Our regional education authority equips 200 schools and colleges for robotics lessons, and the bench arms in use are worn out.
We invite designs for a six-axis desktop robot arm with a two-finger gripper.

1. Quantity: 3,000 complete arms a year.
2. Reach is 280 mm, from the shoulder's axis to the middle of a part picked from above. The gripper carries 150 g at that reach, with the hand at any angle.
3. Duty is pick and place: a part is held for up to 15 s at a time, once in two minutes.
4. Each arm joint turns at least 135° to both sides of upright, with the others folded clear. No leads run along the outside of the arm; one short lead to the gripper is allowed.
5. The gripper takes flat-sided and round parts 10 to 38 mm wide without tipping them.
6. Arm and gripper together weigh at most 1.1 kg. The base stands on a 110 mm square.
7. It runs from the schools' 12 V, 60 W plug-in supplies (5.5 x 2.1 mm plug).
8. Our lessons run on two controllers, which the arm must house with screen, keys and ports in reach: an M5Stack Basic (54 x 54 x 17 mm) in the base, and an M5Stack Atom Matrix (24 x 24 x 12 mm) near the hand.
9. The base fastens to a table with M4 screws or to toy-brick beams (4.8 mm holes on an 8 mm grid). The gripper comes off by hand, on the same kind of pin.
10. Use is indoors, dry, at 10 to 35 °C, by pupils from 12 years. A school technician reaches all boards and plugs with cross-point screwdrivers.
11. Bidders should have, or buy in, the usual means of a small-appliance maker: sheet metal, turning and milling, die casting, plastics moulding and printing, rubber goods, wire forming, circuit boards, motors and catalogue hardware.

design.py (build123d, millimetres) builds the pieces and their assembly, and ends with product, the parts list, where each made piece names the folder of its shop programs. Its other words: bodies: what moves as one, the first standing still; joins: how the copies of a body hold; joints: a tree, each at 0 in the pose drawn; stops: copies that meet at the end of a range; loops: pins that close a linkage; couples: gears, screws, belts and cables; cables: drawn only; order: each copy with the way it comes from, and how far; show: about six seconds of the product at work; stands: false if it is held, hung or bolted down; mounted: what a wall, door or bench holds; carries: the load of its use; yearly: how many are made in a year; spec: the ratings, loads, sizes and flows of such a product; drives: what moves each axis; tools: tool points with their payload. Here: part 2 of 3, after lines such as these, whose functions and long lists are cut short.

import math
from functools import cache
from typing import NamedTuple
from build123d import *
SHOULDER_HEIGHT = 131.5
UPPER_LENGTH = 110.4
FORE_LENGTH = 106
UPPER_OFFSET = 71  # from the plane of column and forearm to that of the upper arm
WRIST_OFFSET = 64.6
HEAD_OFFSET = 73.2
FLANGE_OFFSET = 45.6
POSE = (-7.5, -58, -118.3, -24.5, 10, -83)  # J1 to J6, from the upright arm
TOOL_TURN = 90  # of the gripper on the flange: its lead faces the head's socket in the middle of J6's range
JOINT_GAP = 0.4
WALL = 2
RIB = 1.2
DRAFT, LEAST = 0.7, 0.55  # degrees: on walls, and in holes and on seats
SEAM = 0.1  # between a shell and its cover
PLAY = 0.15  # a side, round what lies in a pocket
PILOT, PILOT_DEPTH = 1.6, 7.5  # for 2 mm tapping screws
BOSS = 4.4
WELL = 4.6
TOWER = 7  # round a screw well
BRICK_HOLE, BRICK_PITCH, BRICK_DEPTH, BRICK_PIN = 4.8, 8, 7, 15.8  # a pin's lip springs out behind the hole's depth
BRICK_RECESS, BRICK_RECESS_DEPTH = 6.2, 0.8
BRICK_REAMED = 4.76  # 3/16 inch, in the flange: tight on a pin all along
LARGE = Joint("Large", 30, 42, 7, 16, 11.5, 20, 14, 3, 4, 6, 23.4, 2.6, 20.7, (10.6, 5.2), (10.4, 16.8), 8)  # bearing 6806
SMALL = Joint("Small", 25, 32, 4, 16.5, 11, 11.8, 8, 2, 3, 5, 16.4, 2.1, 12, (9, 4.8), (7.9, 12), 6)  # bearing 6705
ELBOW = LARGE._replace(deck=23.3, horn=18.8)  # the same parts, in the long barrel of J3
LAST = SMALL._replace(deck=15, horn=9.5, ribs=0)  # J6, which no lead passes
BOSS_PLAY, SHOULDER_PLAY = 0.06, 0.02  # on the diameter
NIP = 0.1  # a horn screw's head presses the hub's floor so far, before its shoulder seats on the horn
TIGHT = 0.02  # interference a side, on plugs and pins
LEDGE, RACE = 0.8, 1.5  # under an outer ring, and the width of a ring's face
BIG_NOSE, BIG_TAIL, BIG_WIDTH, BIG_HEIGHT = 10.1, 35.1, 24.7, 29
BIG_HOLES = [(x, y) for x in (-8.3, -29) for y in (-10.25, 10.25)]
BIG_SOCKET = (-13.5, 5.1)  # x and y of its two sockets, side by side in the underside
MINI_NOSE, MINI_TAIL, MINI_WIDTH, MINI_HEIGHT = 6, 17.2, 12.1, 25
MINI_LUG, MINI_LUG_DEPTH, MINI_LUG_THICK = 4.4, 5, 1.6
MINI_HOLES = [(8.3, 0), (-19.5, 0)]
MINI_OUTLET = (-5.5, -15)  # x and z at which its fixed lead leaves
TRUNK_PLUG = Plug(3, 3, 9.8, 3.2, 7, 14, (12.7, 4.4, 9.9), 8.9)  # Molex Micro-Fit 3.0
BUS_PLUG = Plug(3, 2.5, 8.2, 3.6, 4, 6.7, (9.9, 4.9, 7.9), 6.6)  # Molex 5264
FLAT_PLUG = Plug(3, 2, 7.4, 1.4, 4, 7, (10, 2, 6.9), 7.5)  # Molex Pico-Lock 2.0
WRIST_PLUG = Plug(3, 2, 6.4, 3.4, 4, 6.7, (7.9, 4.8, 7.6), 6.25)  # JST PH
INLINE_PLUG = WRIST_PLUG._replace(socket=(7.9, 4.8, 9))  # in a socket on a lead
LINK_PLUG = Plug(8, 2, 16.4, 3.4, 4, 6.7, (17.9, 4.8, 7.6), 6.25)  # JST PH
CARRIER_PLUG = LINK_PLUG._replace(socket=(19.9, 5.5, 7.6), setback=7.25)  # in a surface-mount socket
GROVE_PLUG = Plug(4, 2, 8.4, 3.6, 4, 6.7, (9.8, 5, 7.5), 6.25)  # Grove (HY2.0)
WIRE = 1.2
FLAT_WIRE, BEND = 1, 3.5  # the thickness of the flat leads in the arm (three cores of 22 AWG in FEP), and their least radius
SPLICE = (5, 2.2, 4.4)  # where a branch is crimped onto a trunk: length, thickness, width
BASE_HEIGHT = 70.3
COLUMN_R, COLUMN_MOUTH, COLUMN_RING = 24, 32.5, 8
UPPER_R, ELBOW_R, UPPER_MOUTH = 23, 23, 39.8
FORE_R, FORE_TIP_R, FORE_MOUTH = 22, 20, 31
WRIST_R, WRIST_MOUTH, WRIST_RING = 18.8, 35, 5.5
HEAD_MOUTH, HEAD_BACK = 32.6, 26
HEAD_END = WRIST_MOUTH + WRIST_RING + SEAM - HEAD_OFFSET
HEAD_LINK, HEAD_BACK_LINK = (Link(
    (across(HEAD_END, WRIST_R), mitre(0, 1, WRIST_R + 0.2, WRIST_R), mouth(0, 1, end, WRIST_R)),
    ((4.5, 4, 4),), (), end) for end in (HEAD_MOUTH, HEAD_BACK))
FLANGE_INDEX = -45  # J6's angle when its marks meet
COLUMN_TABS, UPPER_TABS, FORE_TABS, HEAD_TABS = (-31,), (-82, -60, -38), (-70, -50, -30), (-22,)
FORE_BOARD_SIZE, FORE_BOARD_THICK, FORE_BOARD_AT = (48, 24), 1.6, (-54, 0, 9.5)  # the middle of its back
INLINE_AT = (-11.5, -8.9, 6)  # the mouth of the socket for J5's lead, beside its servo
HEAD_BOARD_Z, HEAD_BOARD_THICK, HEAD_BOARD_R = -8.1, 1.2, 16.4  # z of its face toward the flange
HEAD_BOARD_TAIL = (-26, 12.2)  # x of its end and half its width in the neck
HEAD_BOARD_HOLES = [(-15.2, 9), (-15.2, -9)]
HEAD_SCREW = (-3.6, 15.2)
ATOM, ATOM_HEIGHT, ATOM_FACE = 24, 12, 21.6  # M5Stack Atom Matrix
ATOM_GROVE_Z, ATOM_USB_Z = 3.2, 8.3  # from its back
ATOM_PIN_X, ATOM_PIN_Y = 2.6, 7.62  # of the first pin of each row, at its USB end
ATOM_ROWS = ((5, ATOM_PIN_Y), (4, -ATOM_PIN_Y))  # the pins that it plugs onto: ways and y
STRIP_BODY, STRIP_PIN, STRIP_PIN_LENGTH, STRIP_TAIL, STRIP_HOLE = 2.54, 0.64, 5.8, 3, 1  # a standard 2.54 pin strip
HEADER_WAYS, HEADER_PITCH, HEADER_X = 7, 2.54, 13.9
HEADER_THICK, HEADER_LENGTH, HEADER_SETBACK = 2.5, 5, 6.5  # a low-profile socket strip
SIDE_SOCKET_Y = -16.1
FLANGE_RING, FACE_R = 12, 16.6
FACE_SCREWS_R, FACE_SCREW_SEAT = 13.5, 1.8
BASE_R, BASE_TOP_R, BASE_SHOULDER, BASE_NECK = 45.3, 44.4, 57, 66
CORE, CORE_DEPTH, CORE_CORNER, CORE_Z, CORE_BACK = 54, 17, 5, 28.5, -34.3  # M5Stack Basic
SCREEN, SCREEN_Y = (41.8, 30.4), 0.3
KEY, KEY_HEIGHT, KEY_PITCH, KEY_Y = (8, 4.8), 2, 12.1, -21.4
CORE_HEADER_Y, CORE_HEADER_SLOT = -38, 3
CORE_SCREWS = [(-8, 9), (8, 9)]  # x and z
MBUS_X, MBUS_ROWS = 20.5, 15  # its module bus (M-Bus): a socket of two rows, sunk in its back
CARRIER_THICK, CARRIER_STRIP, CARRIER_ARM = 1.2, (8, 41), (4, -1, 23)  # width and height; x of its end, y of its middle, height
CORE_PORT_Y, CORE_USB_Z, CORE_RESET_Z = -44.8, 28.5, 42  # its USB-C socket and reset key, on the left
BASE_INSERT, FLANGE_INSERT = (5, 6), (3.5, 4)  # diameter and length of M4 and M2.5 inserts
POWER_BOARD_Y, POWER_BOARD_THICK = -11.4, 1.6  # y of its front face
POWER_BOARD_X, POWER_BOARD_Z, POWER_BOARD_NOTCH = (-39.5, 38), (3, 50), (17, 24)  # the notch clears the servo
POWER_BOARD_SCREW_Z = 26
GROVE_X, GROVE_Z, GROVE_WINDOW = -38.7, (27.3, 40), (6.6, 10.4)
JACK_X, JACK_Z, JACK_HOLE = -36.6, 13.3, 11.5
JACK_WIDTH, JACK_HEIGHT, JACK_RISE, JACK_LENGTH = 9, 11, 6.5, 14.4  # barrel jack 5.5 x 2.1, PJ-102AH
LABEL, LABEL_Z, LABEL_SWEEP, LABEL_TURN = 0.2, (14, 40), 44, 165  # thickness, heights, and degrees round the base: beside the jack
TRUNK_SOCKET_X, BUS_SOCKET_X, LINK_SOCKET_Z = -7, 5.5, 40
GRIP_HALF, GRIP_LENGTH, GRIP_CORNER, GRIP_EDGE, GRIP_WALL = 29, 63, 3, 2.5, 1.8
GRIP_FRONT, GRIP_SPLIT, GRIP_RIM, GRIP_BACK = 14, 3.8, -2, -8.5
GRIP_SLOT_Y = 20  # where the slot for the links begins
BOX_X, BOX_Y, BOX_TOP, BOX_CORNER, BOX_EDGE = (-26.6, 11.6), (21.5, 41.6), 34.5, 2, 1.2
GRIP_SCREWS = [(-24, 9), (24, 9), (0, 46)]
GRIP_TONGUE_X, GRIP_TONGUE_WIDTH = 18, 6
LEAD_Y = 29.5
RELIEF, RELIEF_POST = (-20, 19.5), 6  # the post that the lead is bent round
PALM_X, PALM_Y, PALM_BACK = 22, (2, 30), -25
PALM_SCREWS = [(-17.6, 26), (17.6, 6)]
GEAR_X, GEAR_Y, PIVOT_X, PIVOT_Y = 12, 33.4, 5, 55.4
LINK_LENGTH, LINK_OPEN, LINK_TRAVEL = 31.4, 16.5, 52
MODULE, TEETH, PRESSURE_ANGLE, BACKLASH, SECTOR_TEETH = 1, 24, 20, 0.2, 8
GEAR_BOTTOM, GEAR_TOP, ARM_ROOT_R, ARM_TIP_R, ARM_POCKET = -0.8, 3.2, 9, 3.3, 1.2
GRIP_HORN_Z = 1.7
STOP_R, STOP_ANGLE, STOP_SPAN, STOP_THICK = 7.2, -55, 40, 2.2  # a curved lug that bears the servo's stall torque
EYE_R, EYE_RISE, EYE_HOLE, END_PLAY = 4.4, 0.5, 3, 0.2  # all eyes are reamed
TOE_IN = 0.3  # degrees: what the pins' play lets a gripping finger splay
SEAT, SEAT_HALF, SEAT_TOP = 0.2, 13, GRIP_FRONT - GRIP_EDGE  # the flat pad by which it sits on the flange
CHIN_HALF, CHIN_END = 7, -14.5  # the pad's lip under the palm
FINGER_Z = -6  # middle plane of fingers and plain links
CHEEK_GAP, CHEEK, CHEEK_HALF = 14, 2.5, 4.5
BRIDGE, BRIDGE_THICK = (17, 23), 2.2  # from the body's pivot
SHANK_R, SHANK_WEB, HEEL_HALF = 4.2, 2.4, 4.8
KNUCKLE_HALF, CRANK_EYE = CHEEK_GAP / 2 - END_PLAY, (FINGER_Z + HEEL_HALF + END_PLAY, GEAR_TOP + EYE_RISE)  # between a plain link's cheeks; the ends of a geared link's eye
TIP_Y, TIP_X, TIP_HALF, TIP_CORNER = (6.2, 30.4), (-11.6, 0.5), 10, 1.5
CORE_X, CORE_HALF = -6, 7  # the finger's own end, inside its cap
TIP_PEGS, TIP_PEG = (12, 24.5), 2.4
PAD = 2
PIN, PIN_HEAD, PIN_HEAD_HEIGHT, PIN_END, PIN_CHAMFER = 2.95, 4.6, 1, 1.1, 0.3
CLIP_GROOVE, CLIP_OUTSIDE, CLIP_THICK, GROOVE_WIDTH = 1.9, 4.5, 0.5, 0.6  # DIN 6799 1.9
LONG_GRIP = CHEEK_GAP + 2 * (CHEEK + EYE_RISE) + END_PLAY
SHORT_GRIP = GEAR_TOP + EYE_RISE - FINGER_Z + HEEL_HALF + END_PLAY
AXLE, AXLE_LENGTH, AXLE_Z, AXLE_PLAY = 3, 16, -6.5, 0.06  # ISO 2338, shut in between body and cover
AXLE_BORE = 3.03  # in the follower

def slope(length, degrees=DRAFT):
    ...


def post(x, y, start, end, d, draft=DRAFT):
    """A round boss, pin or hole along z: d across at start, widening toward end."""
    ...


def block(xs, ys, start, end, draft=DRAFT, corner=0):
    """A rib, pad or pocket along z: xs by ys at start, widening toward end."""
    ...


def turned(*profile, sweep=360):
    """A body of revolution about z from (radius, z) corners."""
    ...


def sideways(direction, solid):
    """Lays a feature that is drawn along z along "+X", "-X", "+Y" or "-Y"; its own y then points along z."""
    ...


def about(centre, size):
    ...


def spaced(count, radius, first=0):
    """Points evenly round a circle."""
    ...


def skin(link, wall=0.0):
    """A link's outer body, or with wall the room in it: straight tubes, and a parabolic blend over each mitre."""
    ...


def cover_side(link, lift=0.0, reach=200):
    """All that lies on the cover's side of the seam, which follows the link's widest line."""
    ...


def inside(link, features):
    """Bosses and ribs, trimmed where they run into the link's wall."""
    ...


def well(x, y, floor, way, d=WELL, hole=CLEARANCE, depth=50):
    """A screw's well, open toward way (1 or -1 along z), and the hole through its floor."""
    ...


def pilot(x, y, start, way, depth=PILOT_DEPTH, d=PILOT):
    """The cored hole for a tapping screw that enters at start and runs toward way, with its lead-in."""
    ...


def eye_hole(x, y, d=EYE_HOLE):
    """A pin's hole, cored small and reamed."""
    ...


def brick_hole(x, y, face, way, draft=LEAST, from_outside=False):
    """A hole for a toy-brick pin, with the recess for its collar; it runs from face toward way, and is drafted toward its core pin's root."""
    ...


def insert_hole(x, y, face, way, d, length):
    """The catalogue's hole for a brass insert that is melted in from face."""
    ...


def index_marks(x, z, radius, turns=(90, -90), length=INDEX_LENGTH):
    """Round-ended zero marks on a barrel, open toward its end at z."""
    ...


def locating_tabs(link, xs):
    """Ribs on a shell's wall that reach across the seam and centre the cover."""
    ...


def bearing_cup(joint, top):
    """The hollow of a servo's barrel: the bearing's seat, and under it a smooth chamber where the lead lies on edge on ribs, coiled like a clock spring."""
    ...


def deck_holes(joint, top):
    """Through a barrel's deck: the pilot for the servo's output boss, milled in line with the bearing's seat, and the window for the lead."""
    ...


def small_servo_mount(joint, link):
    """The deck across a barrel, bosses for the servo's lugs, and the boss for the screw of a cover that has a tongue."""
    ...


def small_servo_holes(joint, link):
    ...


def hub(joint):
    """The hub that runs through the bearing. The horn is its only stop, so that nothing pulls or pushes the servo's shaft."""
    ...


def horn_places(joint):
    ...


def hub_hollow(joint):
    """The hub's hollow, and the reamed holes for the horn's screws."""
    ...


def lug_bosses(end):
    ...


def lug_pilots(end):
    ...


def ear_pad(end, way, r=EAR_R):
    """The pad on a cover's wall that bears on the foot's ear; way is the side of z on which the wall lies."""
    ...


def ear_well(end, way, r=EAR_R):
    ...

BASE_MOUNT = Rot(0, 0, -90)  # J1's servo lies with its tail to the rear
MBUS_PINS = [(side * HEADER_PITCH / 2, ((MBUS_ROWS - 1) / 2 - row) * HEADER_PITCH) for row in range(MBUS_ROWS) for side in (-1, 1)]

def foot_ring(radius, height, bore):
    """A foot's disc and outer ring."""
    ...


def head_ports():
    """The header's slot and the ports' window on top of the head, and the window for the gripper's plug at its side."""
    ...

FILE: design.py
@cache
def make_head_shell():
    """The half of the head that holds J6's servo."""
    link, deck, (screw_x, screw_y) = HEAD_LINK, HEAD_MOUTH - LAST.deck, HEAD_SCREW
    top = WRIST_R + 0.4 - WALL  # the inside of the wall opposite the neck, where a third tab centres the cover
    with BuildPart() as shell:
        add(skin(link))
        add([skin(link, WALL), cover_side(link)], mode=Mode.SUBTRACT)
        split(bisect_by=Plane((HEAD_END + 0.01, 0, 0), z_dir=(1, 0, -slope(1, LEAST))))  # draft on the tube's end
        add(inside(link, [*small_servo_mount(LAST, link), *lug_bosses(HEAD_END), *locating_tabs(link, HEAD_TABS),
                          block((top - 2.5, top + 3), about(0, RIB), 0.6, deck + 1), block((top - 2.3, top - 0.2), about(0, RIB - 0.2), -2.5, 1),
                          block(about(screw_x, BOSS - 0.4), (screw_y - BOSS / 2, WRIST_R + 2), -SEAM, deck + 1, corner=1.5)]))
        add([post(x, y, HEAD_BOARD_Z, deck + 1, BOSS - 0.4, LEAST) for x, y in HEAD_BOARD_HOLES])
        add(bearing_cup(LAST, link.mouth), mode=Mode.SUBTRACT)
        add(deck_holes(LAST, link.mouth)[:1] + small_servo_holes(LAST, link) + lug_pilots(HEAD_END), mode=Mode.SUBTRACT)
        add([pilot(*HEAD_SCREW, -SEAM, 1), *(pilot(x, y, HEAD_BOARD_Z, 1, 14) for x, y in HEAD_BOARD_HOLES)], mode=Mode.SUBTRACT)
        add(index_marks(0, link.mouth, WRIST_R, (0,)), mode=Mode.SUBTRACT)
    return shell.part


@cache
def make_head_cover():
    """The back half of the head, with the ports; drawn back up, and turned over about x to go on."""
    link, back, (screw_x, screw_y) = HEAD_BACK_LINK, HEAD_BACK - WALL, HEAD_SCREW
    window = about(0, ATOM_FACE + 2 * PLAY)
    with BuildPart() as cover:
        add(skin(link))
        add([skin(link, WALL), cover_side(link, SEAM)], mode=Mode.SUBTRACT)
        add(inside(link, [ear_pad(HEAD_END, 1), block(about(screw_x, TOWER - 0.8), (-ATOM / 2 - 0.45, -WRIST_R - 2), SEAM, back + 0.5, LEAST, 2.5)]))
        add(block(window, window, back - 0.2, HEAD_BACK + 1, corner=2), mode=Mode.SUBTRACT)
        add(well(screw_x, -screw_y, WALL + SEAM, 1, WELL - 0.6) + ear_well(HEAD_END, 1), mode=Mode.SUBTRACT)
        add([Rot(180, 0, 0) * port for ports in head_ports() for port in ports], mode=Mode.SUBTRACT)
    return cover.part


ATOM_PINS = [(ATOM_PIN_X - k * HEADER_PITCH, y) for ways, y in ATOM_ROWS for k in range(ways)]


@cache
def make_head_board():
    # x and y as in the head's cover, parts toward it
    (end, half), (screw_x, screw_y) = HEAD_BOARD_TAIL, HEAD_SCREW
    with BuildPart() as board:
        with BuildSketch():
            Circle(HEAD_BOARD_R)
            with Locations((end / 2, 0)):
                Rectangle(-end, 2 * half)
            with Locations((screw_x, -screw_y)):
                Circle(4.4, mode=Mode.SUBTRACT)
            with Locations(*HEAD_BOARD_HOLES):
                Circle(1.1, mode=Mode.SUBTRACT)
            with Locations(*ATOM_PINS):
                Circle(STRIP_HOLE / 2, mode=Mode.SUBTRACT)
        extrude(amount=HEAD_BOARD_THICK)
    return board.part


FACE_SCREWS, FACE_INSERTS = spaced(4, FACE_SCREWS_R, 22.5), spaced(4, FACE_SCREWS_R, 67.5)
FACE_PINS = spaced(8, BRICK_PITCH)


@cache
def make_flange_ring():
    top = HEAD_MOUTH - FLANGE_OFFSET + FACE_SCREW_SEAT + WALL
    bosses = [(x, -y) for x, y in FACE_SCREWS]
    with BuildPart() as ring:
        add(foot_ring(WRIST_R + 0.1, FLANGE_RING, FACE_R + 0.2))
        fillet(ring.edges().group_by(Axis.Z)[0].sort_by(SortBy.LENGTH)[-1], 0.8)
        add([post(x, y, top, -1, BOSS - 0.2) for x, y in bosses])
        add([Rot(0, 0, math.degrees(math.atan2(y, x))) * block((FACE_SCREWS_R, FACE_R + 1), about(0, 2 * RIB), top + 0.5, -1) for x, y in bosses])
        add(hub(LAST))
        add(hub_hollow(LAST) + [pilot(x, y, top, 1, 7) for x, y in bosses], mode=Mode.SUBTRACT)
        add(index_marks(0, -JOINT_GAP, WRIST_R, (FLANGE_INDEX,)), mode=Mode.SUBTRACT)
    return ring.part


@cache
def make_flange_face():
    """Eight toy-brick holes, for a tool in steps of 45 degrees, and four M2.5 inserts; z = 0 is the tool's face."""
    with BuildPart() as face:
        add(post(0, 0, 0, -WALL, 2 * FACE_R, 0))
        add([post(x, y, -BRICK_DEPTH, -1, BRICK_HOLE + 2.2) for x, y in FACE_PINS])
        add([post(x, y, -6.2, -1, 5.7) for x, y in FACE_INSERTS])
        add([post(x, y, -FACE_SCREW_SEAT - WALL, -1, 5.9) for x, y in FACE_SCREWS])
        add([Rot(0, 0, 22.5 + 45 * k) * block((BRICK_PITCH, FACE_SCREWS_R), about(0, 3.6), -3.5, -1) for k in range(8)])
        add([eye_hole(x, y, BRICK_REAMED) for x, y in FACE_PINS], mode=Mode.SUBTRACT)
        with BuildSketch():  # the holes' recesses run together
            Circle(BRICK_PITCH + BRICK_RECESS / 2)
            Circle(BRICK_PITCH - BRICK_RECESS / 2, mode=Mode.SUBTRACT)
        extrude(amount=-BRICK_RECESS_DEPTH, mode=Mode.SUBTRACT)
        add([insert_hole(x, y, 0, -1, *FLANGE_INSERT) for x, y in FACE_INSERTS], mode=Mode.SUBTRACT)
        add([cut for x, y in FACE_SCREWS for cut in well(x, y, -FACE_SCREW_SEAT, 1, 4, depth=3)], mode=Mode.SUBTRACT)
    return face.part


# ================================================================ gripper
SERVO_PLACE = Pos(-GEAR_X, GEAR_Y, GRIP_HORN_Z + SMALL.deck - SMALL.horn) * Rot(0, 180, 0)  # output down, tail across the middle
SERVO_LUGS = [(SERVO_PLACE * Pos(x, y, -MINI_LUG_DEPTH - MINI_LUG_THICK)).position for x, y in MINI_HOLES]
GRIP_FLOOR = GRIP_BACK + GRIP_WALL


def gripper_outline(start, end, wall=0.0):
    """The round-nosed outline of the gripper, wall inside it, widest at start and drawn in toward end."""
    outlines = []
    for z in (start, end):
        inset = wall + slope(z - GRIP_SPLIT)
        half, middle = GRIP_HALF - inset, GRIP_LENGTH - GRIP_HALF
        with BuildSketch(Plane.XY.offset(z)) as outline:
            with BuildLine():
                Polyline((half, middle), (half, inset), (-half, inset), (-half, middle))
                ThreePointArc((-half, middle), (0, middle + half), (half, middle))
            make_face()
            fillet(outline.vertices().group_by(Axis.Y)[0], max(GRIP_CORNER - inset, 0.5))
        outlines.append(outline.sketch.face().outer_wire())
    return Solid.make_loft(outlines, ruled=True)


def servo_box(wall=0.0):
    xs, ys = (BOX_X[0] + wall, BOX_X[1] - wall), (BOX_Y[0] + wall, BOX_Y[1] - wall)
    return block(xs, ys, BOX_TOP - wall, GRIP_FRONT - 4, corner=max(BOX_CORNER - wall, 0.5))


def seat_pad(half, start, end, back=1):
    """Part of the flat pad on the rear face; a slide forms it, without draft."""
    return sideways("-Y", block(about(0, 2 * half), (start, end), -back, SEAT, 0))


def lead_notch():
    return block((-GRIP_HALF - 2, -GRIP_HALF + 4), about(LEAD_Y, WIRE + 0.1), GRIP_SPLIT + 3 * WIRE + 0.3, GRIP_SPLIT - 1, 3)


@cache
def make_gripper_cover():
    ceiling, (nose, tail) = GRIP_FRONT - GRIP_WALL, SERVO_LUGS
    with BuildPart() as cover:
        add(gripper_outline(GRIP_SPLIT, GRIP_FRONT))
        fillet(cover.edges().group_by(Axis.Z)[-1], GRIP_EDGE)
        box = servo_box()
        add(box.fillet(BOX_EDGE, box.edges().group_by(Axis.Z)[-1]))
        fillet(cover.edges(Select.NEW), BOX_EDGE)
        room = gripper_outline(GRIP_SPLIT, ceiling, GRIP_WALL)
        add([room.fillet(GRIP_EDGE - GRIP_WALL + 0.2, room.edges().group_by(Axis.Z)[-1]), servo_box(GRIP_WALL)], mode=Mode.SUBTRACT)
        add([block((nose.X - 2.1, nose.X + 1.9), about(nose.Y, BOSS - 0.2), nose.Z, BOX_TOP - 1, LEAST, 1.8),
             block((nose.X, BOX_X[0] + 1), about(nose.Y, RIB), nose.Z + 0.5, BOX_TOP - 1),
             block((tail.X - 1.9, BOX_X[1] - 1), about(tail.Y, BOSS - 0.2), tail.Z, BOX_TOP - 1, LEAST, 1)])
        add([pilot(lug.X, lug.Y, lug.Z, 1, 15) for lug in SERVO_LUGS], mode=Mode.SUBTRACT)
        add([post(x, y, GRIP_SPLIT, ceiling + 1, BOSS) for x, y in GRIP_SCREWS])
        add([pilot(x, y, GRIP_SPLIT, 1) for x, y in GRIP_SCREWS], mode=Mode.SUBTRACT)
        # The follower's axle stands at the edge of the servo's box, on a boss of its own
        add(post(GEAR_X + 0.6, GEAR_Y, GEAR_TOP + END_PLAY, ceiling + 0.5, AXLE + 3.4).split(Plane.YZ.offset(tail.X + 2.3)))
        add(Pos(GEAR_X, GEAR_Y) * axle_seat(GEAR_TOP + END_PLAY, AXLE_Z + AXLE_LENGTH + 0.4), mode=Mode.SUBTRACT)
        for x in (-GRIP_TONGUE_X, GRIP_TONGUE_X):  # tongues into the body, one with the wall above the seam
            tongue = block(about(x, GRIP_TONGUE_WIDTH), (1, GRIP_WALL + 1.3), GRIP_SPLIT - 2, ceiling + 0.5)
            add(tongue - block(about(x, 2 * GRIP_TONGUE_WIDTH), (0, GRIP_WALL + SEAM), GRIP_SPLIT, GRIP_SPLIT - 3))
        add(post(*RELIEF, GRIP_SPLIT - 1, ceiling + 0.5, RELIEF_POST - 0.2))
        add([post(*RELIEF, ceiling, GRIP_SPLIT - 2, RELIEF_POST - 2 * RIB, LEAST), lead_notch()], mode=Mode.SUBTRACT)
        add(seat_pad(SEAT_HALF, GRIP_SPLIT, SEAT_TOP))
    return cover.part

def axle_seat(mouth_z, end):
    way, r = math.copysign(1, end - mouth_z), (AXLE + AXLE_PLAY) / 2
    return turned((0, mouth_z - way), (r + 0.3, mouth_z - way), (r + 0.3, mouth_z), (r + slope(end - mouth_z, LEAST), mouth_z + way * 0.3), (r, end), (0, end))


def stop_lug():
    """Stands on the body's floor, in the follower's slot; drawn about the follower's axis."""
    outlines = []
    for z in (GRIP_FLOOR - 0.5, GEAR_TOP - 1):
        with BuildSketch(Plane.XY.offset(z)) as outline:
            SlotArc(Edge.make_circle(STOP_R, start_angle=STOP_ANGLE - STOP_SPAN / 2, end_angle=STOP_ANGLE + STOP_SPAN / 2), STOP_THICK + 2 * slope(GEAR_TOP - 1 - z))
        outlines.append(outline.sketch.face().outer_wire())
    return Solid.make_loft(outlines, ruled=True)


def mounting_holes():
    """The two toy-brick holes in the gripper's rear face, without draft."""
    return [sideways("+Y", cut) for side in (-1, 1) for cut in brick_hole(side * BRICK_PITCH, 0, -SEAT, 1, 0)]


BODY_EYES = [(side * PIVOT_X, PIVOT_Y) for side in (-1, 1)]


@cache
def make_gripper_body():
    with BuildPart() as body:
        add(gripper_outline(GRIP_SPLIT - SEAM, GRIP_BACK))
        fillet(body.edges().group_by(Axis.Z)[0], 1.5)
        add(gripper_outline(GRIP_SPLIT, GRIP_FLOOR, GRIP_WALL), mode=Mode.SUBTRACT)
        add(block(about(0, 3 * GRIP_HALF), (GRIP_SLOT_Y, 2 * GRIP_LENGTH), GRIP_RIM, GRIP_FRONT, 3), mode=Mode.SUBTRACT)
        add(seat_pad(SEAT_HALF, GRIP_BACK + 1.5, GRIP_SPLIT - SEAM))
        add(block(about(0, 2 * CHIN_HALF), (-SEAT - 1, GRIP_WALL - 0.2), CHIN_END, GRIP_BACK + 1.6, LEAST).split(Plane.XZ.offset(SEAT), Keep.BOTTOM))
        for side in (-1, 1):  # sleeves for the mounting pins, cored from the back; they end on the ramps of the pins' lips, which draw the pad tight
            add(block(about(side * BRICK_PITCH, BRICK_HOLE + 2.4), (1, BRICK_DEPTH - 0.05), BRICK_HOLE / 2 + 1.2, GRIP_FLOOR - 0.5, LEAST))
            add(block(about(side * BRICK_PITCH, BRICK_HOLE - 0.8), (2.4, BRICK_DEPTH - 1.6), -BRICK_HOLE / 2 - 1.4, GRIP_BACK - 1), mode=Mode.SUBTRACT)
        add([post(x, y, end, GRIP_BACK + 0.9, EYE_HOLE + 3.4) for x, y in BODY_EYES for end in about(FINGER_Z, 2 * KNUCKLE_HALF)])
        add([post(x, y, GRIP_SPLIT, GRIP_FLOOR - 0.5, TOWER - 0.4) for x, y in GRIP_SCREWS])
        add([post(x, y, GRIP_RIM + 0.5, GRIP_FLOOR - 0.5, BOSS) for x, y in PALM_SCREWS])
        add([post(GEAR_X, GEAR_Y, GEAR_BOTTOM - END_PLAY, GRIP_FLOOR - 0.5, AXLE + 3.4), Pos(GEAR_X, GEAR_Y) * stop_lug()])
        add(block(about(3.2 - GRIP_HALF, RIB), (LEAD_Y - 5.5, LEAD_Y - 0.8), GRIP_SPLIT - SEAM, GRIP_FLOOR - 0.5))  # keeps the lead in its notch
        add([eye_hole(x, y) for x, y in BODY_EYES], mode=Mode.SUBTRACT)
        add([cut for x, y in GRIP_SCREWS for cut in well(x, y, GRIP_SPLIT - WALL, -1, WELL - 0.4)], mode=Mode.SUBTRACT)
        add([pilot(x, y, GRIP_BACK, 1, 7.2) for x, y in PALM_SCREWS], mode=Mode.SUBTRACT)
        add(Pos(GEAR_X, GEAR_Y) * axle_seat(GEAR_BOTTOM - END_PLAY, AXLE_Z), mode=Mode.SUBTRACT)
        add(mounting_holes(), mode=Mode.SUBTRACT)
    return body.part


PALM_MIDDLE, PALM_SIDE_Z = sum(PALM_Y) / 2, PALM_BACK + 4.7


def palm_side_holes(side):
    return [sideways("+X" if side > 0 else "-X", cut) for y in about(PALM_MIDDLE, BRICK_PITCH) for cut in brick_hole(side * y, PALM_SIDE_Z, PALM_X, -1, from_outside=True)]


@cache
def make_palm():
    # On the gripper's far face, with nine toy-brick holes in its back and two in each side
    floor, sleeves = PALM_BACK + GRIP_WALL, PALM_BACK + BRICK_DEPTH
    grid = [(i * BRICK_PITCH, PALM_MIDDLE + k * BRICK_PITCH) for i in (-1, 0, 1) for k in (-1, 0, 1)]
    with BuildPart() as palm:
        add(block(about(0, 2 * PALM_X - 0.1), PALM_Y, PALM_BACK, GRIP_BACK, corner=3))
        fillet(palm.edges().group_by(Axis.Z)[0], 0.8)
        add(block(about(0, 2 * (PALM_X - GRIP_WALL)), (PALM_Y[0] + GRIP_WALL, PALM_Y[1] - GRIP_WALL), floor, GRIP_BACK + 1, corner=1.2), mode=Mode.SUBTRACT)
        add(block(about(0, 3 * BRICK_PITCH - 0.6), (PALM_Y[0] + 1, PALM_Y[1] - 1), sleeves, floor - 0.5))
        add([block((side * (PALM_X - BRICK_DEPTH + 0.1), side * (PALM_X - 1)), about(PALM_MIDDLE, 2 * BRICK_PITCH - 0.8), PALM_SIDE_Z + BRICK_HOLE / 2 + RIB, floor - 0.5) for side in (-1, 1)])
        add([block(about(x, TOWER - 0.4), about(y, TOWER - 0.4), GRIP_BACK, floor - 0.5, corner=2) for x, y in PALM_SCREWS])
        add([post(x, y, floor, sleeves + 1, 3.4) for x in about(0, BRICK_PITCH) for y in about(PALM_MIDDLE, BRICK_PITCH)], mode=Mode.SUBTRACT)
        add([cut for x, y in grid for cut in brick_hole(x, y, PALM_BACK, 1)], mode=Mode.SUBTRACT)
        add([cut for x, y in PALM_SCREWS for cut in well(x, y, GRIP_BACK - WALL, -1, WELL - 0.4)], mode=Mode.SUBTRACT)
        add(palm_side_holes(-1) + palm_side_holes(1), mode=Mode.SUBTRACT)
    return palm.part


def tooth():
    """One involute tooth on +x."""
    pitch = MODULE * TEETH / 2
    base, tip, root = pitch * math.cos(math.radians(PRESSURE_ANGLE)), pitch + MODULE, pitch - 1.25 * MODULE

    def involute(radius):
        angle = math.acos(min(base / radius, 1))
        return math.tan(angle) - angle

    def flank(radius, side):
        half = (math.pi * MODULE - BACKLASH) / (4 * pitch) + involute(pitch) - involute(radius)
        return (radius * math.cos(half), side * radius * math.sin(half))

    with BuildSketch() as outline:
        with BuildLine():
            for side in (1, -1):
                Line(flank(root - 0.5, side), flank(base, side))
                Spline(*(flank(base + (tip - base) * share, side) for share in (0, 0.1, 0.25, 0.5, 0.75, 1)))
            Line(flank(tip, 1), flank(tip, -1))
            Line(flank(root - 0.5, 1), flank(root - 0.5, -1))
        make_face()
    return outline.sketch


def geared_link(side, phase):
    """An arm along side * x with a toothed sector on its hub; phase shifts the teeth, in pitches."""
    step, root = 360 / TEETH, MODULE * (TEETH / 2 - 1.25)
    angles = [180 - LINK_OPEN + step * (1 + phase - k) for k in range(SECTOR_TEETH)]
    eye, rim = (side * LINK_LENGTH, 0), 1.2
    with BuildPart() as link:
        with BuildSketch(Plane.XY.offset(GEAR_BOTTOM)):
            Circle(root)
            Polygon((0, -side * ARM_ROOT_R), (eye[0], -side * ARM_TIP_R), (eye[0], side * ARM_TIP_R), (0, side * ARM_ROOT_R), align=None)
            with Locations(*(Rot(0, 0, angle if side > 0 else 180 - angle) for angle in angles)):
                add(tooth())
        extrude(amount=GEAR_TOP - GEAR_BOTTOM)
        add(post(*eye, *CRANK_EYE, 2 * EYE_R, 0))
        with BuildSketch(Plane.XY.offset(GEAR_TOP)):
            Polygon((0, -side * (ARM_ROOT_R - rim)), (eye[0], -side * (ARM_TIP_R - rim)), (eye[0], side * (ARM_TIP_R - rim)), (0, side * (ARM_ROOT_R - rim)), align=None)
            Circle(root, mode=Mode.SUBTRACT)
            with Locations(eye):
                Circle(EYE_R + 0.1, mode=Mode.SUBTRACT)
        extrude(amount=-ARM_POCKET, mode=Mode.SUBTRACT)
        add(eye_hole(*eye), mode=Mode.SUBTRACT)
    return link.part


@cache
def make_driven_link():
    with BuildPart() as link:
        add(geared_link(-1, 0))
        add(post(0, 0, GRIP_HORN_Z, GEAR_TOP + 1, SMALL.horn_d + PLAY, 0), mode=Mode.SUBTRACT)
        add(post(0, 0, GRIP_HORN_Z - SMALL.floor, GEAR_BOTTOM - 1, SMALL.horn_circle + SMALL.head + 0.6, 0), mode=Mode.SUBTRACT)
        add([eye_hole(x, y, SMALL.shoulder) for x, y in horn_places(SMALL)], mode=Mode.SUBTRACT)
    return link.part


@cache
def make_follower_link():
    with BuildPart() as link:
        add(geared_link(1, 0.5))
        with BuildSketch(Plane.XY.offset(GEAR_BOTTOM)):
            Circle(AXLE_BORE / 2)
            past = STOP_SPAN / 2 - math.degrees(0.15 / STOP_R)  # the slot's ends meet the body's lug: open and shut
            SlotArc(Edge.make_circle(STOP_R, start_angle=STOP_ANGLE - LINK_OPEN - LINK_TRAVEL - past, end_angle=STOP_ANGLE - LINK_OPEN + past), STOP_THICK + 0.5)
        extrude(amount=GEAR_TOP - GEAR_BOTTOM, mode=Mode.SUBTRACT)
    return link.part


@cache
def make_plain_link():
    """Two cheeks and a bridge; z = 0 is its middle."""
    inner, outer = CHEEK_GAP / 2, CHEEK_GAP / 2 + CHEEK
    with BuildPart() as link:
        with BuildSketch():
            with Locations((LINK_LENGTH / 2, 0)):
                SlotCenterToCenter(LINK_LENGTH, 2 * CHEEK_HALF)
        extrude(amount=outer + 1, both=True)
        with BuildSketch(Plane.YZ):  # the cheeks' section, drafted both ways from its middle
            reach = CHEEK_HALF + 1
            Polygon((0, inner), (reach, inner + slope(reach)), (reach, outer - slope(reach)), (0, outer), (-reach, outer - slope(reach)), (-reach, inner + slope(reach)), align=None)
            mirror(about=Plane.XZ)
        extrude(amount=2 * LINK_LENGTH, both=True, mode=Mode.INTERSECT)
        add([post(x, 0, side * (outer - 0.5), side * (outer + EYE_RISE), 2 * EYE_R - 0.2, 0) for x in (0, LINK_LENGTH) for side in (1, -1)])
        with Locations((sum(BRIDGE) / 2, 0, 0)):
            Box(BRIDGE[1] - BRIDGE[0], BRIDGE_THICK, CHEEK_GAP + 1)
        add([eye_hole(x, 0) for x in (0, LINK_LENGTH)], mode=Mode.SUBTRACT)
    return link.part


HEEL = (GEAR_X - PIVOT_X, GEAR_Y - PIVOT_Y)  # a finger's outer pivot, from its inner one
TOE = Pos(CORE_X, sum(TIP_Y) / 2) * Rot(0, 0, TOE_IN) * Pos(-CORE_X, -sum(TIP_Y) / 2)  # turns its tip


def finger_pocket():
    """What the finger's slide forms: the hollow of its outer side, and the holes for the cap's pegs."""
    hollow = block((TIP_Y[0] + 2.5, TIP_Y[1] - 2.8), about(0, 2 * CORE_HALF - 3.6), CORE_X + 1.6, 30, corner=0.5)
    return [sideways("+X", cut) for cut in (hollow, *(post(y, 0, CORE_X - 0.5, CORE_X + 2, TIP_PEG + 0.1, 0) for y in TIP_PEGS))]


@cache
def make_finger():
    """The inner pivot is at the origin; x points outward, and z = 0 is its middle."""
    lean = math.degrees(math.atan2(HEEL[0], -HEEL[1]))
    length = math.hypot(*HEEL)
    with BuildPart() as finger:
        for side in (1, -1):
            add([post(0, 0, side * KNUCKLE_HALF, 0, 2 * SHANK_R), post(*HEEL, side * HEEL_HALF, 0, 2 * SHANK_R),
                 Rot(0, 0, lean) * block(about(0, SHANK_WEB), (-length, TIP_Y[0] + 1.5), side * (HEEL_HALF - 0.3), 0),
                 TOE * block((CORE_X + 0.05, TIP_X[1] - 0.1), (TIP_Y[0], TIP_Y[1] - 0.1), side * (CORE_HALF - 0.05), 0, LEAST)])
        add(Rot(0, 0, lean) * block(about(0, 2 * SHANK_R - 0.4), (-length, 0), -SHANK_WEB / 2, SHANK_WEB / 2, 0))
        with BuildSketch():
            Polygon((-SHANK_R + 0.3, -1), (2.5, 0), (TIP_X[1] - 0.4, TIP_Y[0] + 1), (CORE_X + 0.3, TIP_Y[0] + 1), align=None)
        extrude(amount=SHANK_WEB / 2, both=True)
        add([eye_hole(0, 0), eye_hole(*HEEL), *finger_pocket()], mode=Mode.SUBTRACT)
    return finger.part


TIP_LENGTH = TIP_Y[1] - TIP_Y[0]


@cache
def make_finger_cap():
    """Lies on the pad's side; x runs along the finger, from its middle."""
    height, seat = TIP_X[1] - TIP_X[0], CORE_X - TIP_X[0] - 0.05
    with BuildPart() as cap:
        add(block(about(0, TIP_LENGTH - 0.2), about(0, 2 * TIP_HALF - 0.2), 0, height, LEAST, TIP_CORNER))
        add(block(about(0, 2 * TIP_LENGTH), about(0, 2 * CORE_HALF), seat, height + 1, LEAST), mode=Mode.SUBTRACT)
        add([block(about(0, TIP_LENGTH - 4), (side * 1.4, side * (CORE_HALF - 0.3)), WALL, seat + 0.5, corner=0.5) for side in (1, -1)], mode=Mode.SUBTRACT)
        add([post(y - sum(TIP_Y) / 2, 0, seat - 0.5, seat + 1.6, TIP_PEG, 0) for y in TIP_PEGS])
    return cap.part


@cache
def make_pad():
    with BuildPart() as pad:
        with BuildSketch():
            RectangleRounded(TIP_LENGTH - 0.2, 2 * TIP_HALF - 0.2, TIP_CORNER)
        extrude(amount=PAD)
    return pad.part


def pivot_pin(grip):
    """A headed pin, grooved for a DIN 6799 clip; z = 0 is under the head."""
    r, end = PIN / 2, grip + GROOVE_WIDTH + PIN_END
    with BuildPart() as pin:
        with BuildSketch(Plane.XZ):
            Polygon((0, -PIN_HEAD_HEIGHT), (PIN_HEAD / 2, -PIN_HEAD_HEIGHT), (PIN_HEAD / 2, 0), (r, 0), (r, grip), (CLIP_GROOVE / 2, grip),
                    (CLIP_GROOVE / 2, grip + GROOVE_WIDTH), (r, grip + GROOVE_WIDTH), (r, end - PIN_CHAMFER), (r - PIN_CHAMFER, end), (0, end), align=None)
        revolve(axis=Axis.Z)
    return pin.part


@cache
def make_long_pin():
    return pivot_pin(LONG_GRIP)


@cache
def make_short_pin():
    return pivot_pin(SHORT_GRIP)


# ================================================================ bought parts
def pan_screw(d, length, head, height, tip):
    """A cross-recessed pan head screw; tip is the length of its point."""
    point = 0.2 if tip > 1 else d / 2 - tip
    with BuildPart() as screw:
        add(turned((0, -length), (point, -length), (d / 2, tip - length), (d / 2, 0), (head / 2, 0), (head / 2, height / 2), (head * 0.33, height), (0, height)))
        with Locations((0, 0, height)):
            Box(d, d / 4, height, mode=Mode.SUBTRACT)
            Box(d / 4, d, height, mode=Mode.SUBTRACT)
    return screw.part


def make_tapping_screw(d, length):
    return pan_screw(d, length, 1.9 * d, 0.83 * d, 0.8 * d)


def make_horn_screw(joint):
    """A shoulder screw, which stays tight on the horn when the plastic creeps; z = 0 is under the head."""
    d, shoulder = joint.horn_screw, joint.floor - NIP
    with BuildPart() as screw:
        add(pan_screw(d, shoulder + d, joint.head, 0.8 * d, 0.12 * d))
        add(post(0, 0, 0, -shoulder, joint.shoulder - SHOULDER_PLAY, 0))
    return screw.part


def make_ring(bore, outside, start, end):
    with BuildPart() as ring:
        add(turned((bore / 2, start), (outside / 2, start), (outside / 2, end), (bore / 2, end)))
    return ring.part


def make_insert(thread, d, length):
    # Its knurl, which melts into the wall of the hole, is left off
    return make_ring(thread, d, -length, 0)


def make_bearing_rings(joint):
    """Inner and outer ring, the shields with the outer; z = 0 is the face at the barrel's mouth."""
    race, shield = joint.bore / 2 + RACE, joint.outside / 2 - RACE + 0.1
    with BuildPart() as outer:
        add(turned((race + 0.05, -0.3), (shield, -0.3), (shield, 0), (joint.outside / 2, 0), (joint.outside / 2, -joint.width),
                   (shield, -joint.width), (shield, 0.3 - joint.width), (race + 0.05, 0.3 - joint.width)))
    return make_ring(joint.bore, 2 * race, -joint.width, 0), outer.part


def make_axle():
    with BuildPart() as axle:
        Cylinder(AXLE / 2, AXLE_LENGTH, align=(Align.CENTER, Align.CENTER, Align.MIN))
        chamfer(axle.edges().filter_by(GeomType.CIRCLE), 0.3)
    return axle.part


def make_clip():
    with BuildPart() as clip:
        with BuildSketch():
            Circle(CLIP_OUTSIDE / 2)
            Circle(CLIP_GROOVE / 2, mode=Mode.SUBTRACT)
            Polygon((0, -0.5), (3, -1.4), (3, 1.4), (0, 0.5), align=None, mode=Mode.SUBTRACT)
        extrude(amount=CLIP_THICK)
    return clip.part


def make_brick_pin():
    """A toy-brick friction pin, its collar in the middle and a split lip at each end."""
    r, lip, reach = BRICK_HOLE / 2, BRICK_HOLE / 2 + 0.3, BRICK_PIN / 2
    half = [(BRICK_RECESS / 2 - 0.1, BRICK_RECESS_DEPTH - 0.1), (r, BRICK_RECESS_DEPTH - 0.1), (r, BRICK_DEPTH), (lip, BRICK_DEPTH + 0.3), (r - 0.1, reach), (1.6, reach)]
    with BuildPart() as pin:
        add(turned(*half, *((x, -z) for x, z in reversed(half))))
        with Locations((0, 0, reach), (0, 0, -reach)):
            Box(1, 2 * BRICK_HOLE, 10, mode=Mode.SUBTRACT)
    return pin.part


def plug_nose(plug, start, end, tight=0.0):
    """The keyed section that a plug and its socket share; it goes in along -z."""
    key = block((plug.width / 2 - 0.8, plug.width), (plug.thick / 2 - 0.8, plug.thick), start - 1, end + 1, 0)
    return block(about(0, plug.width), about(0, plug.thick + 2 * tight), start, end, 0).cut(key)


def make_plug(plug):
    """z = 0 is the socket's mouth, on which the plug's grip stops."""
    end = plug.length - plug.depth
    with BuildPart() as housing:
        add(plug_nose(plug, -plug.depth, 0, TIGHT))
        add(block(about(0, plug.width + 1.2), about(0, plug.thick + 0.3), 0, end, 0))
        with Locations((0, 0, end)), GridLocations(plug.pitch, 1, plug.ways, 1):
            Box(1.4, 1.3, 2, mode=Mode.SUBTRACT)
    return housing.part


def make_socket(plug):
    """A side-entry socket: its mouth at z = 0, its foot on the board toward -y."""
    with BuildPart() as socket:
        Box(*plug.socket, align=(Align.CENTER, Align.CENTER, Align.MAX))
        add(plug_nose(plug, -plug.depth, 1), mode=Mode.SUBTRACT)
    return socket.part


def make_inline_socket():
    with BuildPart() as socket:
        add(make_socket(INLINE_PLUG))
        with Locations((0, 0, -INLINE_PLUG.socket[2])), GridLocations(INLINE_PLUG.pitch, 1, INLINE_PLUG.ways, 1):
            Box(1.4, 1.3, 2, mode=Mode.SUBTRACT)
    return socket.part


def make_splice():
    """Three crimps in one sleeve; the lead runs along x."""
    length, _, width = SPLICE
    with BuildPart() as splice:
        Box(*SPLICE)
        fillet(splice.edges().filter_by(Axis.X), 0.8)
        Box(length, FLAT_WIRE, width - FLAT_WIRE, mode=Mode.SUBTRACT)
    return splice.part


BIG_SOCKETS = [Location(Plane((BIG_SOCKET[0], side * BIG_SOCKET[1], -BIG_HEIGHT), (0, 1, 0), (0, 0, -1))) for side in (1, -1)]
MINI_LEAD = Location(Plane((MINI_OUTLET[0], -MINI_WIDTH / 2, MINI_OUTLET[1]), (1, 0, 0), (0, -1, 0)))
SPLINE = 5


def make_large_servo():
    """z = 0 is the top of the case."""
    with BuildPart() as case:
        add(block((-BIG_TAIL, BIG_NOSE), about(0, BIG_WIDTH), -BIG_HEIGHT, 0, 0))
        fillet(case.edges().filter_by(Axis.Z).group_by(Axis.X)[-1], 6)
        fillet(case.edges().filter_by(Axis.Z).group_by(Axis.X)[0], 2)
        chamfer(case.edges().group_by(Axis.Z)[0], 1.5)
        add(block((-BIG_TAIL + 3, BIG_SOCKET[0] - 3.5), about(0, 14), -BIG_HEIGHT - 3, -BIG_HEIGHT, 0, 2))
        add(post(0, 0, 0, LARGE.deck - LARGE.horn - LARGE.horn_screw - 0.3, LARGE.boss, 0))
        add([post(0, 0, WALL, -5, SPLINE + 1.1, 0), *(post(x, y, 1, -5.5, PILOT, 0) for x, y in BIG_HOLES)], mode=Mode.SUBTRACT)
        add([place * plug_nose(BUS_PLUG, -BUS_PLUG.depth, 1) for place in BIG_SOCKETS], mode=Mode.SUBTRACT)
    return case.part


def make_small_servo():
    """With the outlet of its fixed lead; z = 0 is the top of the case."""
    with BuildPart() as case:
        add(block((-MINI_TAIL, MINI_NOSE), about(0, MINI_WIDTH), -MINI_HEIGHT, 0, 0, 1))
        add(block((-MINI_TAIL - MINI_LUG, MINI_NOSE + MINI_LUG), about(0, MINI_WIDTH), -MINI_LUG_DEPTH - MINI_LUG_THICK, -MINI_LUG_DEPTH, 0, 2))
        add(post(0, 0, 0, 3, SMALL.boss, 0))
        add([post(0, 0, 4, -5, SPLINE + 0.1, 0), *(post(x, y, 0, -MINI_HEIGHT, 2.2, 0) for x, y in MINI_HOLES)], mode=Mode.SUBTRACT)
        add(MINI_LEAD * block(about(0, 2 * WRIST_PLUG.pitch + WIRE + 0.2), about(0, WIRE + 0.2), -4, 1, 0), mode=Mode.SUBTRACT)
    return case.part


def make_horn(joint):
    """A servo's output shaft with its horn; z = 0 is the horn's face."""
    with BuildPart() as horn:
        add(post(0, 0, 0, -joint.horn_screw, joint.horn_d, 0))
        add(post(0, 0, -1, joint.horn - joint.deck - 4.95, SPLINE + (joint is LARGE), 0))
        add([post(x, y, 1, -joint.horn_screw - 1, joint.horn_screw, 0) for x, y in horn_places(joint)], mode=Mode.SUBTRACT)
    return horn.part


CORE_USB, CORE_RESET = (Location(Plane((-CORE / 2, z - CORE_Z, CORE_BACK - CORE_PORT_Y), (0, 1, 0), (-1, 0, 0))) for z in (CORE_USB_Z, CORE_RESET_Z))
USB = (8.9, 3.2, 7)  # USB Type-C receptacle


def usb_pocket():
    return block(about(0, USB[0]), about(0, USB[1]), -USB[2], 1, 0, 1.5)


def make_controller():
    """The 54 mm controller with its pin headers; z = 0 is its back."""
    with BuildPart() as case:
        with BuildSketch():
            RectangleRounded(CORE, CORE, CORE_CORNER)
        extrude(amount=CORE_DEPTH)
        fillet(case.edges().group_by(Axis.Z)[-1], 0.8)
        with BuildSketch(Plane.XY.offset(CORE_DEPTH)):
            with Locations((0, SCREEN_Y)):
                Rectangle(*SCREEN)
            with Locations((0, KEY_Y)), GridLocations(KEY_PITCH, 1, 3, 1):
                RectangleRounded(*KEY, 1)
        extrude(amount=-1, mode=Mode.SUBTRACT)
        depth = CORE_BACK - CORE_HEADER_Y
        with Locations((-CORE / 2, 0, depth), (CORE / 2, 0, depth)), GridLocations(1, HEADER_PITCH, 1, 15):
            Box(8, 1.1, 1.1, mode=Mode.SUBTRACT)
        with Locations((0, CORE / 2, depth)), GridLocations(HEADER_PITCH, 1, 8, 1):
            Box(1.1, 8, 1.1, mode=Mode.SUBTRACT)
        add([post(x, z - CORE_Z, -1, 5, 3, 0) for x, z in CORE_SCREWS], mode=Mode.SUBTRACT)
        add(block(about(MBUS_X, 2 * HEADER_PITCH + 0.4), about(0, MBUS_ROWS * HEADER_PITCH + 0.4), -1, STRIP_BODY + 0.1, 0), mode=Mode.SUBTRACT)
        with Locations(*((MBUS_X + x, y, STRIP_BODY) for x, y in MBUS_PINS)):
            Box(STRIP_PIN - 2 * TIGHT, STRIP_PIN, 2 * STRIP_PIN_LENGTH + 1, mode=Mode.SUBTRACT)
        add([CORE_USB * usb_pocket(), CORE_RESET * block(about(0, KEY[0]), about(0, KEY[1]), -KEY_HEIGHT, 1, 0, 1)], mode=Mode.SUBTRACT)
    return case.part


def make_tile(size, height, corner, edge=0):
    """A screen, a key or a diffuser."""
    with BuildPart() as tile:
        add(block(about(0, size[0]), about(0, size[1]), 0, height, 0, corner))
        if edge:
            fillet(tile.edges().group_by(Axis.Z)[-1], edge)
    return tile.part


ATOM_GROVE = Location(Plane((ATOM / 2, 0, ATOM_GROVE_Z), (0, 1, 0), (1, 0, 0)))
ATOM_USB = Location(Plane((ATOM / 2, 0, ATOM_USB_Z), (0, 1, 0), (1, 0, 0)))


def make_atom():
    """The 24 mm controller in the head; z = 0 is its back, with the sockets for two pin strips."""
    width, height, length = GROVE_PLUG.socket
    with BuildPart() as case:
        add(block(about(0, ATOM), about(0, ATOM), 0, ATOM_HEIGHT, 0, 3))
        with Locations(*ATOM_PINS):
            Box(STRIP_PIN - 2 * TIGHT, STRIP_PIN, 2 * STRIP_PIN_LENGTH + 1, mode=Mode.SUBTRACT)
        add(ATOM_GROVE * block(about(0, width), about(0, height), -length, 1, 0), mode=Mode.SUBTRACT)
        add(ATOM_USB * usb_pocket(), mode=Mode.SUBTRACT)
    return case.part


def make_pin_strip(ways):
    """z = 0 is its foot on the board."""
    with BuildPart() as strip:
        Box(ways * HEADER_PITCH, HEADER_PITCH, STRIP_BODY, align=(Align.CENTER, Align.CENTER, Align.MIN))
        with GridLocations(HEADER_PITCH, 1, ways, 1):
            Box(STRIP_PIN, STRIP_PIN, 4 * STRIP_BODY, mode=Mode.SUBTRACT)
    return strip.part


def make_strip_pin():
    with BuildPart() as pin:
        add(block(about(0, STRIP_PIN), about(0, STRIP_PIN), -STRIP_TAIL, STRIP_BODY + STRIP_PIN_LENGTH, 0))
    return pin.part


def make_module_header():
    """Two rows of pins in one body; z = 0 is its foot on the board."""
    with BuildPart() as header:
        Box(2 * HEADER_PITCH, MBUS_ROWS * HEADER_PITCH, STRIP_BODY, align=(Align.CENTER, Align.CENTER, Align.MIN))
        with Locations(*MBUS_PINS):
            add(make_strip_pin())
    return header.part


def make_grove_socket():
    with BuildPart() as socket:
        add(make_socket(GROVE_PLUG))
        with Locations((0, 0, -GROVE_PLUG.depth)), GridLocations(GROVE_PLUG.pitch, 1, GROVE_PLUG.ways, 1):
            Box(0.6, 0.6, 6)
    return socket.part


def make_usb_socket():
    with BuildPart() as socket:
        add(block(about(0, USB[0]), about(0, USB[1]), -USB[2], 0, 0, 1.5))
        add(block(about(0, USB[0] - 0.6), about(0, USB[1] - 0.6), 1 - USB[2], 1, 0, 1.2), mode=Mode.SUBTRACT)
        add(block(about(0, 6.7), about(0, 0.7), 0.5 - USB[2], -1.5, 0))
    return socket.part


def make_header():
    """A side-entry socket strip: its mouth at z = 0."""
    with BuildPart() as header:
        Box(HEADER_WAYS * HEADER_PITCH + 0.4, HEADER_THICK, HEADER_LENGTH, align=(Align.CENTER, Align.CENTER, Align.MAX))
        with GridLocations(HEADER_PITCH, 1, HEADER_WAYS, 1):
            Box(1.2, 1.2, 2 * HEADER_LENGTH - 1, mode=Mode.SUBTRACT)
    return header.part


def make_jack():
    """A 5.5 x 2.1 barrel jack: its mouth at z = 0, its foot toward -y."""
    with BuildPart() as jack:
        add(block(about(0, JACK_WIDTH), (-JACK_RISE, JACK_HEIGHT - JACK_RISE - 0.5), -JACK_LENGTH, 0, 0))
        fillet(jack.edges().filter_by(Axis.Z).group_by(Axis.Y)[-1], 4)
        add(block(about(0, JACK_WIDTH), (-JACK_RISE, JACK_HEIGHT - JACK_RISE), -3.5, 0, 0))
        add(post(0, 0, 1, -9.5, 6.4, 0), mode=Mode.SUBTRACT)
        add(post(0, 0, -1.5, -10, 2, 0))
    return jack.part


def make_base_label():
    """A printed film on the base's wall, which leans with its draft; drawn about +x."""
    (low, high), lean = LABEL_Z, (BASE_R - BASE_TOP_R) / BASE_SHOULDER
    r0, r1 = BASE_R - lean * low, BASE_R - lean * high
    with BuildPart() as label:
        add(Rot(0, 0, -LABEL_SWEEP / 2) * turned((r0, low), (r0 + LABEL, low), (r1 + LABEL, high), (r1, high), sweep=LABEL_SWEEP))
    return label.part


# ================================================================ where the links stand
SQUARE = Location(Plane((0, 0, 0), (0, 0, 1), (1, 0, 0)))  # a link that runs along its joint's axis
OVER = Rot(180, 0, 0)
FLOOR = Location()

# For each joint: the mouth of its servo's barrel, and the same place turned with the next link
MOUTH_1, ROTOR_1 = Pos(0, 0, BASE_HEIGHT) * BASE_MOUNT, Pos(0, 0, BASE_HEIGHT) * Rot(0, 0, POSE[0] + 90)
COLUMN = ROTOR_1 * Pos(0, 0, SHOULDER_HEIGHT - BASE_HEIGHT) * SQUARE
MOUTH_2 = COLUMN * Pos(0, 0, COLUMN_MOUTH)
ROTOR_2 = MOUTH_2 * Rot(0, 0, POSE[1])
UPPER = ROTOR_2 * Pos(UPPER_LENGTH, 0, UPPER_OFFSET - COLUMN_MOUTH) * OVER
MOUTH_3 = UPPER * Pos(0, 0, UPPER_MOUTH)
ROTOR_3 = MOUTH_3 * Rot(0, 0, POSE[2])
FORE = ROTOR_3 * Pos(FORE_LENGTH, 0, UPPER_OFFSET - UPPER_MOUTH) * OVER
MOUTH_4 = FORE * Pos(0, 0, FORE_MOUTH)
ROTOR_4 = MOUTH_4 * Rot(0, 0, POSE[3])
WRIST = ROTOR_4 * Pos(0, 0, WRIST_OFFSET - FORE_MOUTH) * SQUARE
MOUTH_5 = WRIST * Pos(0, 0, WRIST_MOUTH)
ROTOR_5 = MOUTH_5 * Rot(0, 0, POSE[4] + 90)
HEAD = ROTOR_5 * Pos(0, 0, HEAD_OFFSET - WRIST_MOUTH) * SQUARE
MOUTH_6 = HEAD * Pos(0, 0, HEAD_MOUTH)
ROTOR_6 = MOUTH_6 * Rot(0, 0, POSE[5])
FLANGE = ROTOR_6 * Pos(0, 0, FLANGE_OFFSET - HEAD_MOUTH)
GRIPPER = FLANGE * Pos(0, 0, SEAT) * Rot(0, 0, TOOL_TURN) * Rot(90, 0, 0)

LINKS = ("base", "column", "upper arm", "forearm", "wrist", "head", "hand")

AXES = list(zip((LARGE, LARGE, ELBOW, SMALL, SMALL, LAST), (MOUTH_1, MOUTH_2, MOUTH_3, MOUTH_4, MOUTH_5, MOUTH_6),
                (ROTOR_1, ROTOR_2, ROTOR_3, ROTOR_4, ROTOR_5, ROTOR_6), LINKS, LINKS[1:]))

CONTROLLER = Pos(0, CORE_BACK, CORE_Z) * Rot(90, 0, 0)
POWER_BOARD = Pos(0, POWER_BOARD_Y, POWER_BOARD_SCREW_Z) * Rot(90 + LEAST, 0, 0) * Pos(0, -POWER_BOARD_SCREW_Z, -POWER_BOARD_THICK)
CARRIER_BOARD = CONTROLLER * Rot(0, 180, 0)
FORE_BOARD = FORE * Pos(*FORE_BOARD_AT) * OVER
HEAD_BOARD = HEAD * Pos(0, 0, HEAD_BOARD_Z) * OVER
ATOM_PINS_PLACE = HEAD_BOARD * Pos(0, 0, HEAD_BOARD_THICK)
ATOM_PLACE = ATOM_PINS_PLACE * Pos(0, 0, STRIP_BODY)

# Sockets on the boards: x and y of the mouth, and the way that it faces
JACK_AT = (JACK_X, JACK_Z, 180)
GROVES_AT = [(GROVE_X, z, 180) for z in GROVE_Z]
TRUNK_AT, BUS_AT = ((x, POWER_BOARD_NOTCH[1], 90) for x in (TRUNK_SOCKET_X, BUS_SOCKET_X))
LINK_AT, CARRIER_AT = (POWER_BOARD_NOTCH[0], LINK_SOCKET_Z, 180), (-CARRIER_ARM[0] - 1, CARRIER_ARM[1], 0)
FORE_IN_AT = (-FORE_BOARD_SIZE[0] / 2, 0, 180)
FORE_OUT_AT, FORE_SERVO_AT = ((FORE_BOARD_SIZE[0] / 2, y, 0) for y in (-5.5, 6.5))
HEAD_IN_AT, HEAD_SERVO_AT = (HEAD_BOARD_TAIL[0] + 0.4, -5, 180), (HEAD_BOARD_TAIL[0], 5.5, 180)
HEADER_AT, GRIPPER_AT = (HEADER_X, 0, 0), (0, -SIDE_SOCKET_Y, 90)


def on_board(board, thickness, at, rise):
    x, y, turn = at
    return board * Pos(x, y, thickness + rise) * Rot(0, 0, turn + 90) * Rot(90, 0, 0)


def socket_on(board, thickness, at, plug):
    return on_board(board, thickness, at, plug.socket[1] / 2)


def under_board(board, at, height):
    x, y, turn = at
    return on_board(board * OVER, 0, (x, -y, -turn), height / 2)


TRUNK_PLACE, BUS_PLACE, LINK_PLACE = (socket_on(POWER_BOARD, POWER_BOARD_THICK, *socket) for socket in ((TRUNK_AT, TRUNK_PLUG), (BUS_AT, BUS_PLUG), (LINK_AT, LINK_PLUG)))
GROVE_PLACES = [socket_on(POWER_BOARD, POWER_BOARD_THICK, at, GROVE_PLUG) for at in GROVES_AT]
CARRIER_PLACE = socket_on(CARRIER_BOARD, CARRIER_THICK, CARRIER_AT, CARRIER_PLUG)
FORE_IN, FORE_OUT, FORE_SERVO = (socket_on(FORE_BOARD, FORE_BOARD_THICK, *socket) for socket in ((FORE_IN_AT, BUS_PLUG), (FORE_OUT_AT, FLAT_PLUG), (FORE_SERVO_AT, WRIST_PLUG)))
INLINE_PLACE = WRIST * Location(Plane(INLINE_AT, (0, 0, 1), (1, 0, 0)))
HEAD_IN = socket_on(HEAD_BOARD, HEAD_BOARD_THICK, HEAD_IN_AT, FLAT_PLUG)
HEAD_SERVO, GRIPPER_PLUG_PLACE = (under_board(HEAD_BOARD, at, WRIST_PLUG.socket[1]) for at in (HEAD_SERVO_AT, GRIPPER_AT))

REACH_X, REACH_Y = (LINK_LENGTH * f(math.radians(LINK_OPEN)) for f in (math.cos, math.sin))
SIDES = {"left": -1, "right": 1}
DRIVEN = GRIPPER * Pos(-GEAR_X, GEAR_Y, 0) * Rot(0, 0, -LINK_OPEN)
FOLLOWER = GRIPPER * Pos(GEAR_X, GEAR_Y, 0) * Rot(0, 0, LINK_OPEN)
PLAIN = {name: GRIPPER * Pos(side * PIVOT_X, PIVOT_Y, FINGER_Z) * Rot(0, 0, 90 - side * (90 - LINK_OPEN)) for name, side in SIDES.items()}
FINGER = {name: GRIPPER * Pos(side * (PIVOT_X + REACH_X), PIVOT_Y + REACH_Y, FINGER_Z) * Rot(0, 90 - side * 90, 0) for name, side in SIDES.items()}
CAP = TOE * Location(Plane((TIP_X[0], sum(TIP_Y) / 2, 0), (0, 1, 0), (1, 0, 0)))

# ================================================================ the copies, in the order in which they go together
PLACES, BODIES, JOINS, ORDER = {}, {name: [] for name in LINKS}, [], []
UP, DOWN = (0, 0, 1), (0, 0, -1)


def point(frame, at=(0, 0, 0)):
    return [round(v, 3) for v in (frame * Pos(*at)).position]


def way(frame, direction=UP):
    return [round(v, 5) for v in (frame * Pos(*direction)).position - frame.position]


def fit(piece, body, *places, to=None, by=None):
    """Places copies of a piece on a body, joined to the copy "to" if one is given; returns their names."""
    known = PLACES.setdefault(piece, [])
    names = [f"{piece}-{len(known) + k + 1}" for k in range(len(places))]
    known += places
    BODIES.setdefault(body, []).extend(names)
    JOINS.extend([name, to[0], by] for name in names if to)
    return names


def step(names, frame=None, direction=UP, travel=40):
    return {"put": names, "from": way(frame, direction), "travel": travel} if frame is not None else {"put": names}


def group(name, *steps):
    ORDER.append({"group": name, "steps": list(steps)})
    return ["@" + name]


def screws(piece, body, frame, *seats, travel=60):
    """A step that drives screws along the frame's -z; each seat is where a head bears."""
    return step(fit(piece, body, *(frame * Pos(*seat) for seat in seats)), frame, UP, travel)


def screws_from_below(piece, body, frame, *seats):
    return screws(piece, body, frame * OVER, *((x, -y, -z) for x, y, z in seats))


def plug_step(piece, body, place, socket, travel=15):
    return step(fit(piece, body, place, to=socket, by="press"), place, UP, travel)


def case_place(number):
    joint, mouth_at = AXES[number - 1][:2]
    return mouth_at * Pos(0, 0, -joint.deck)
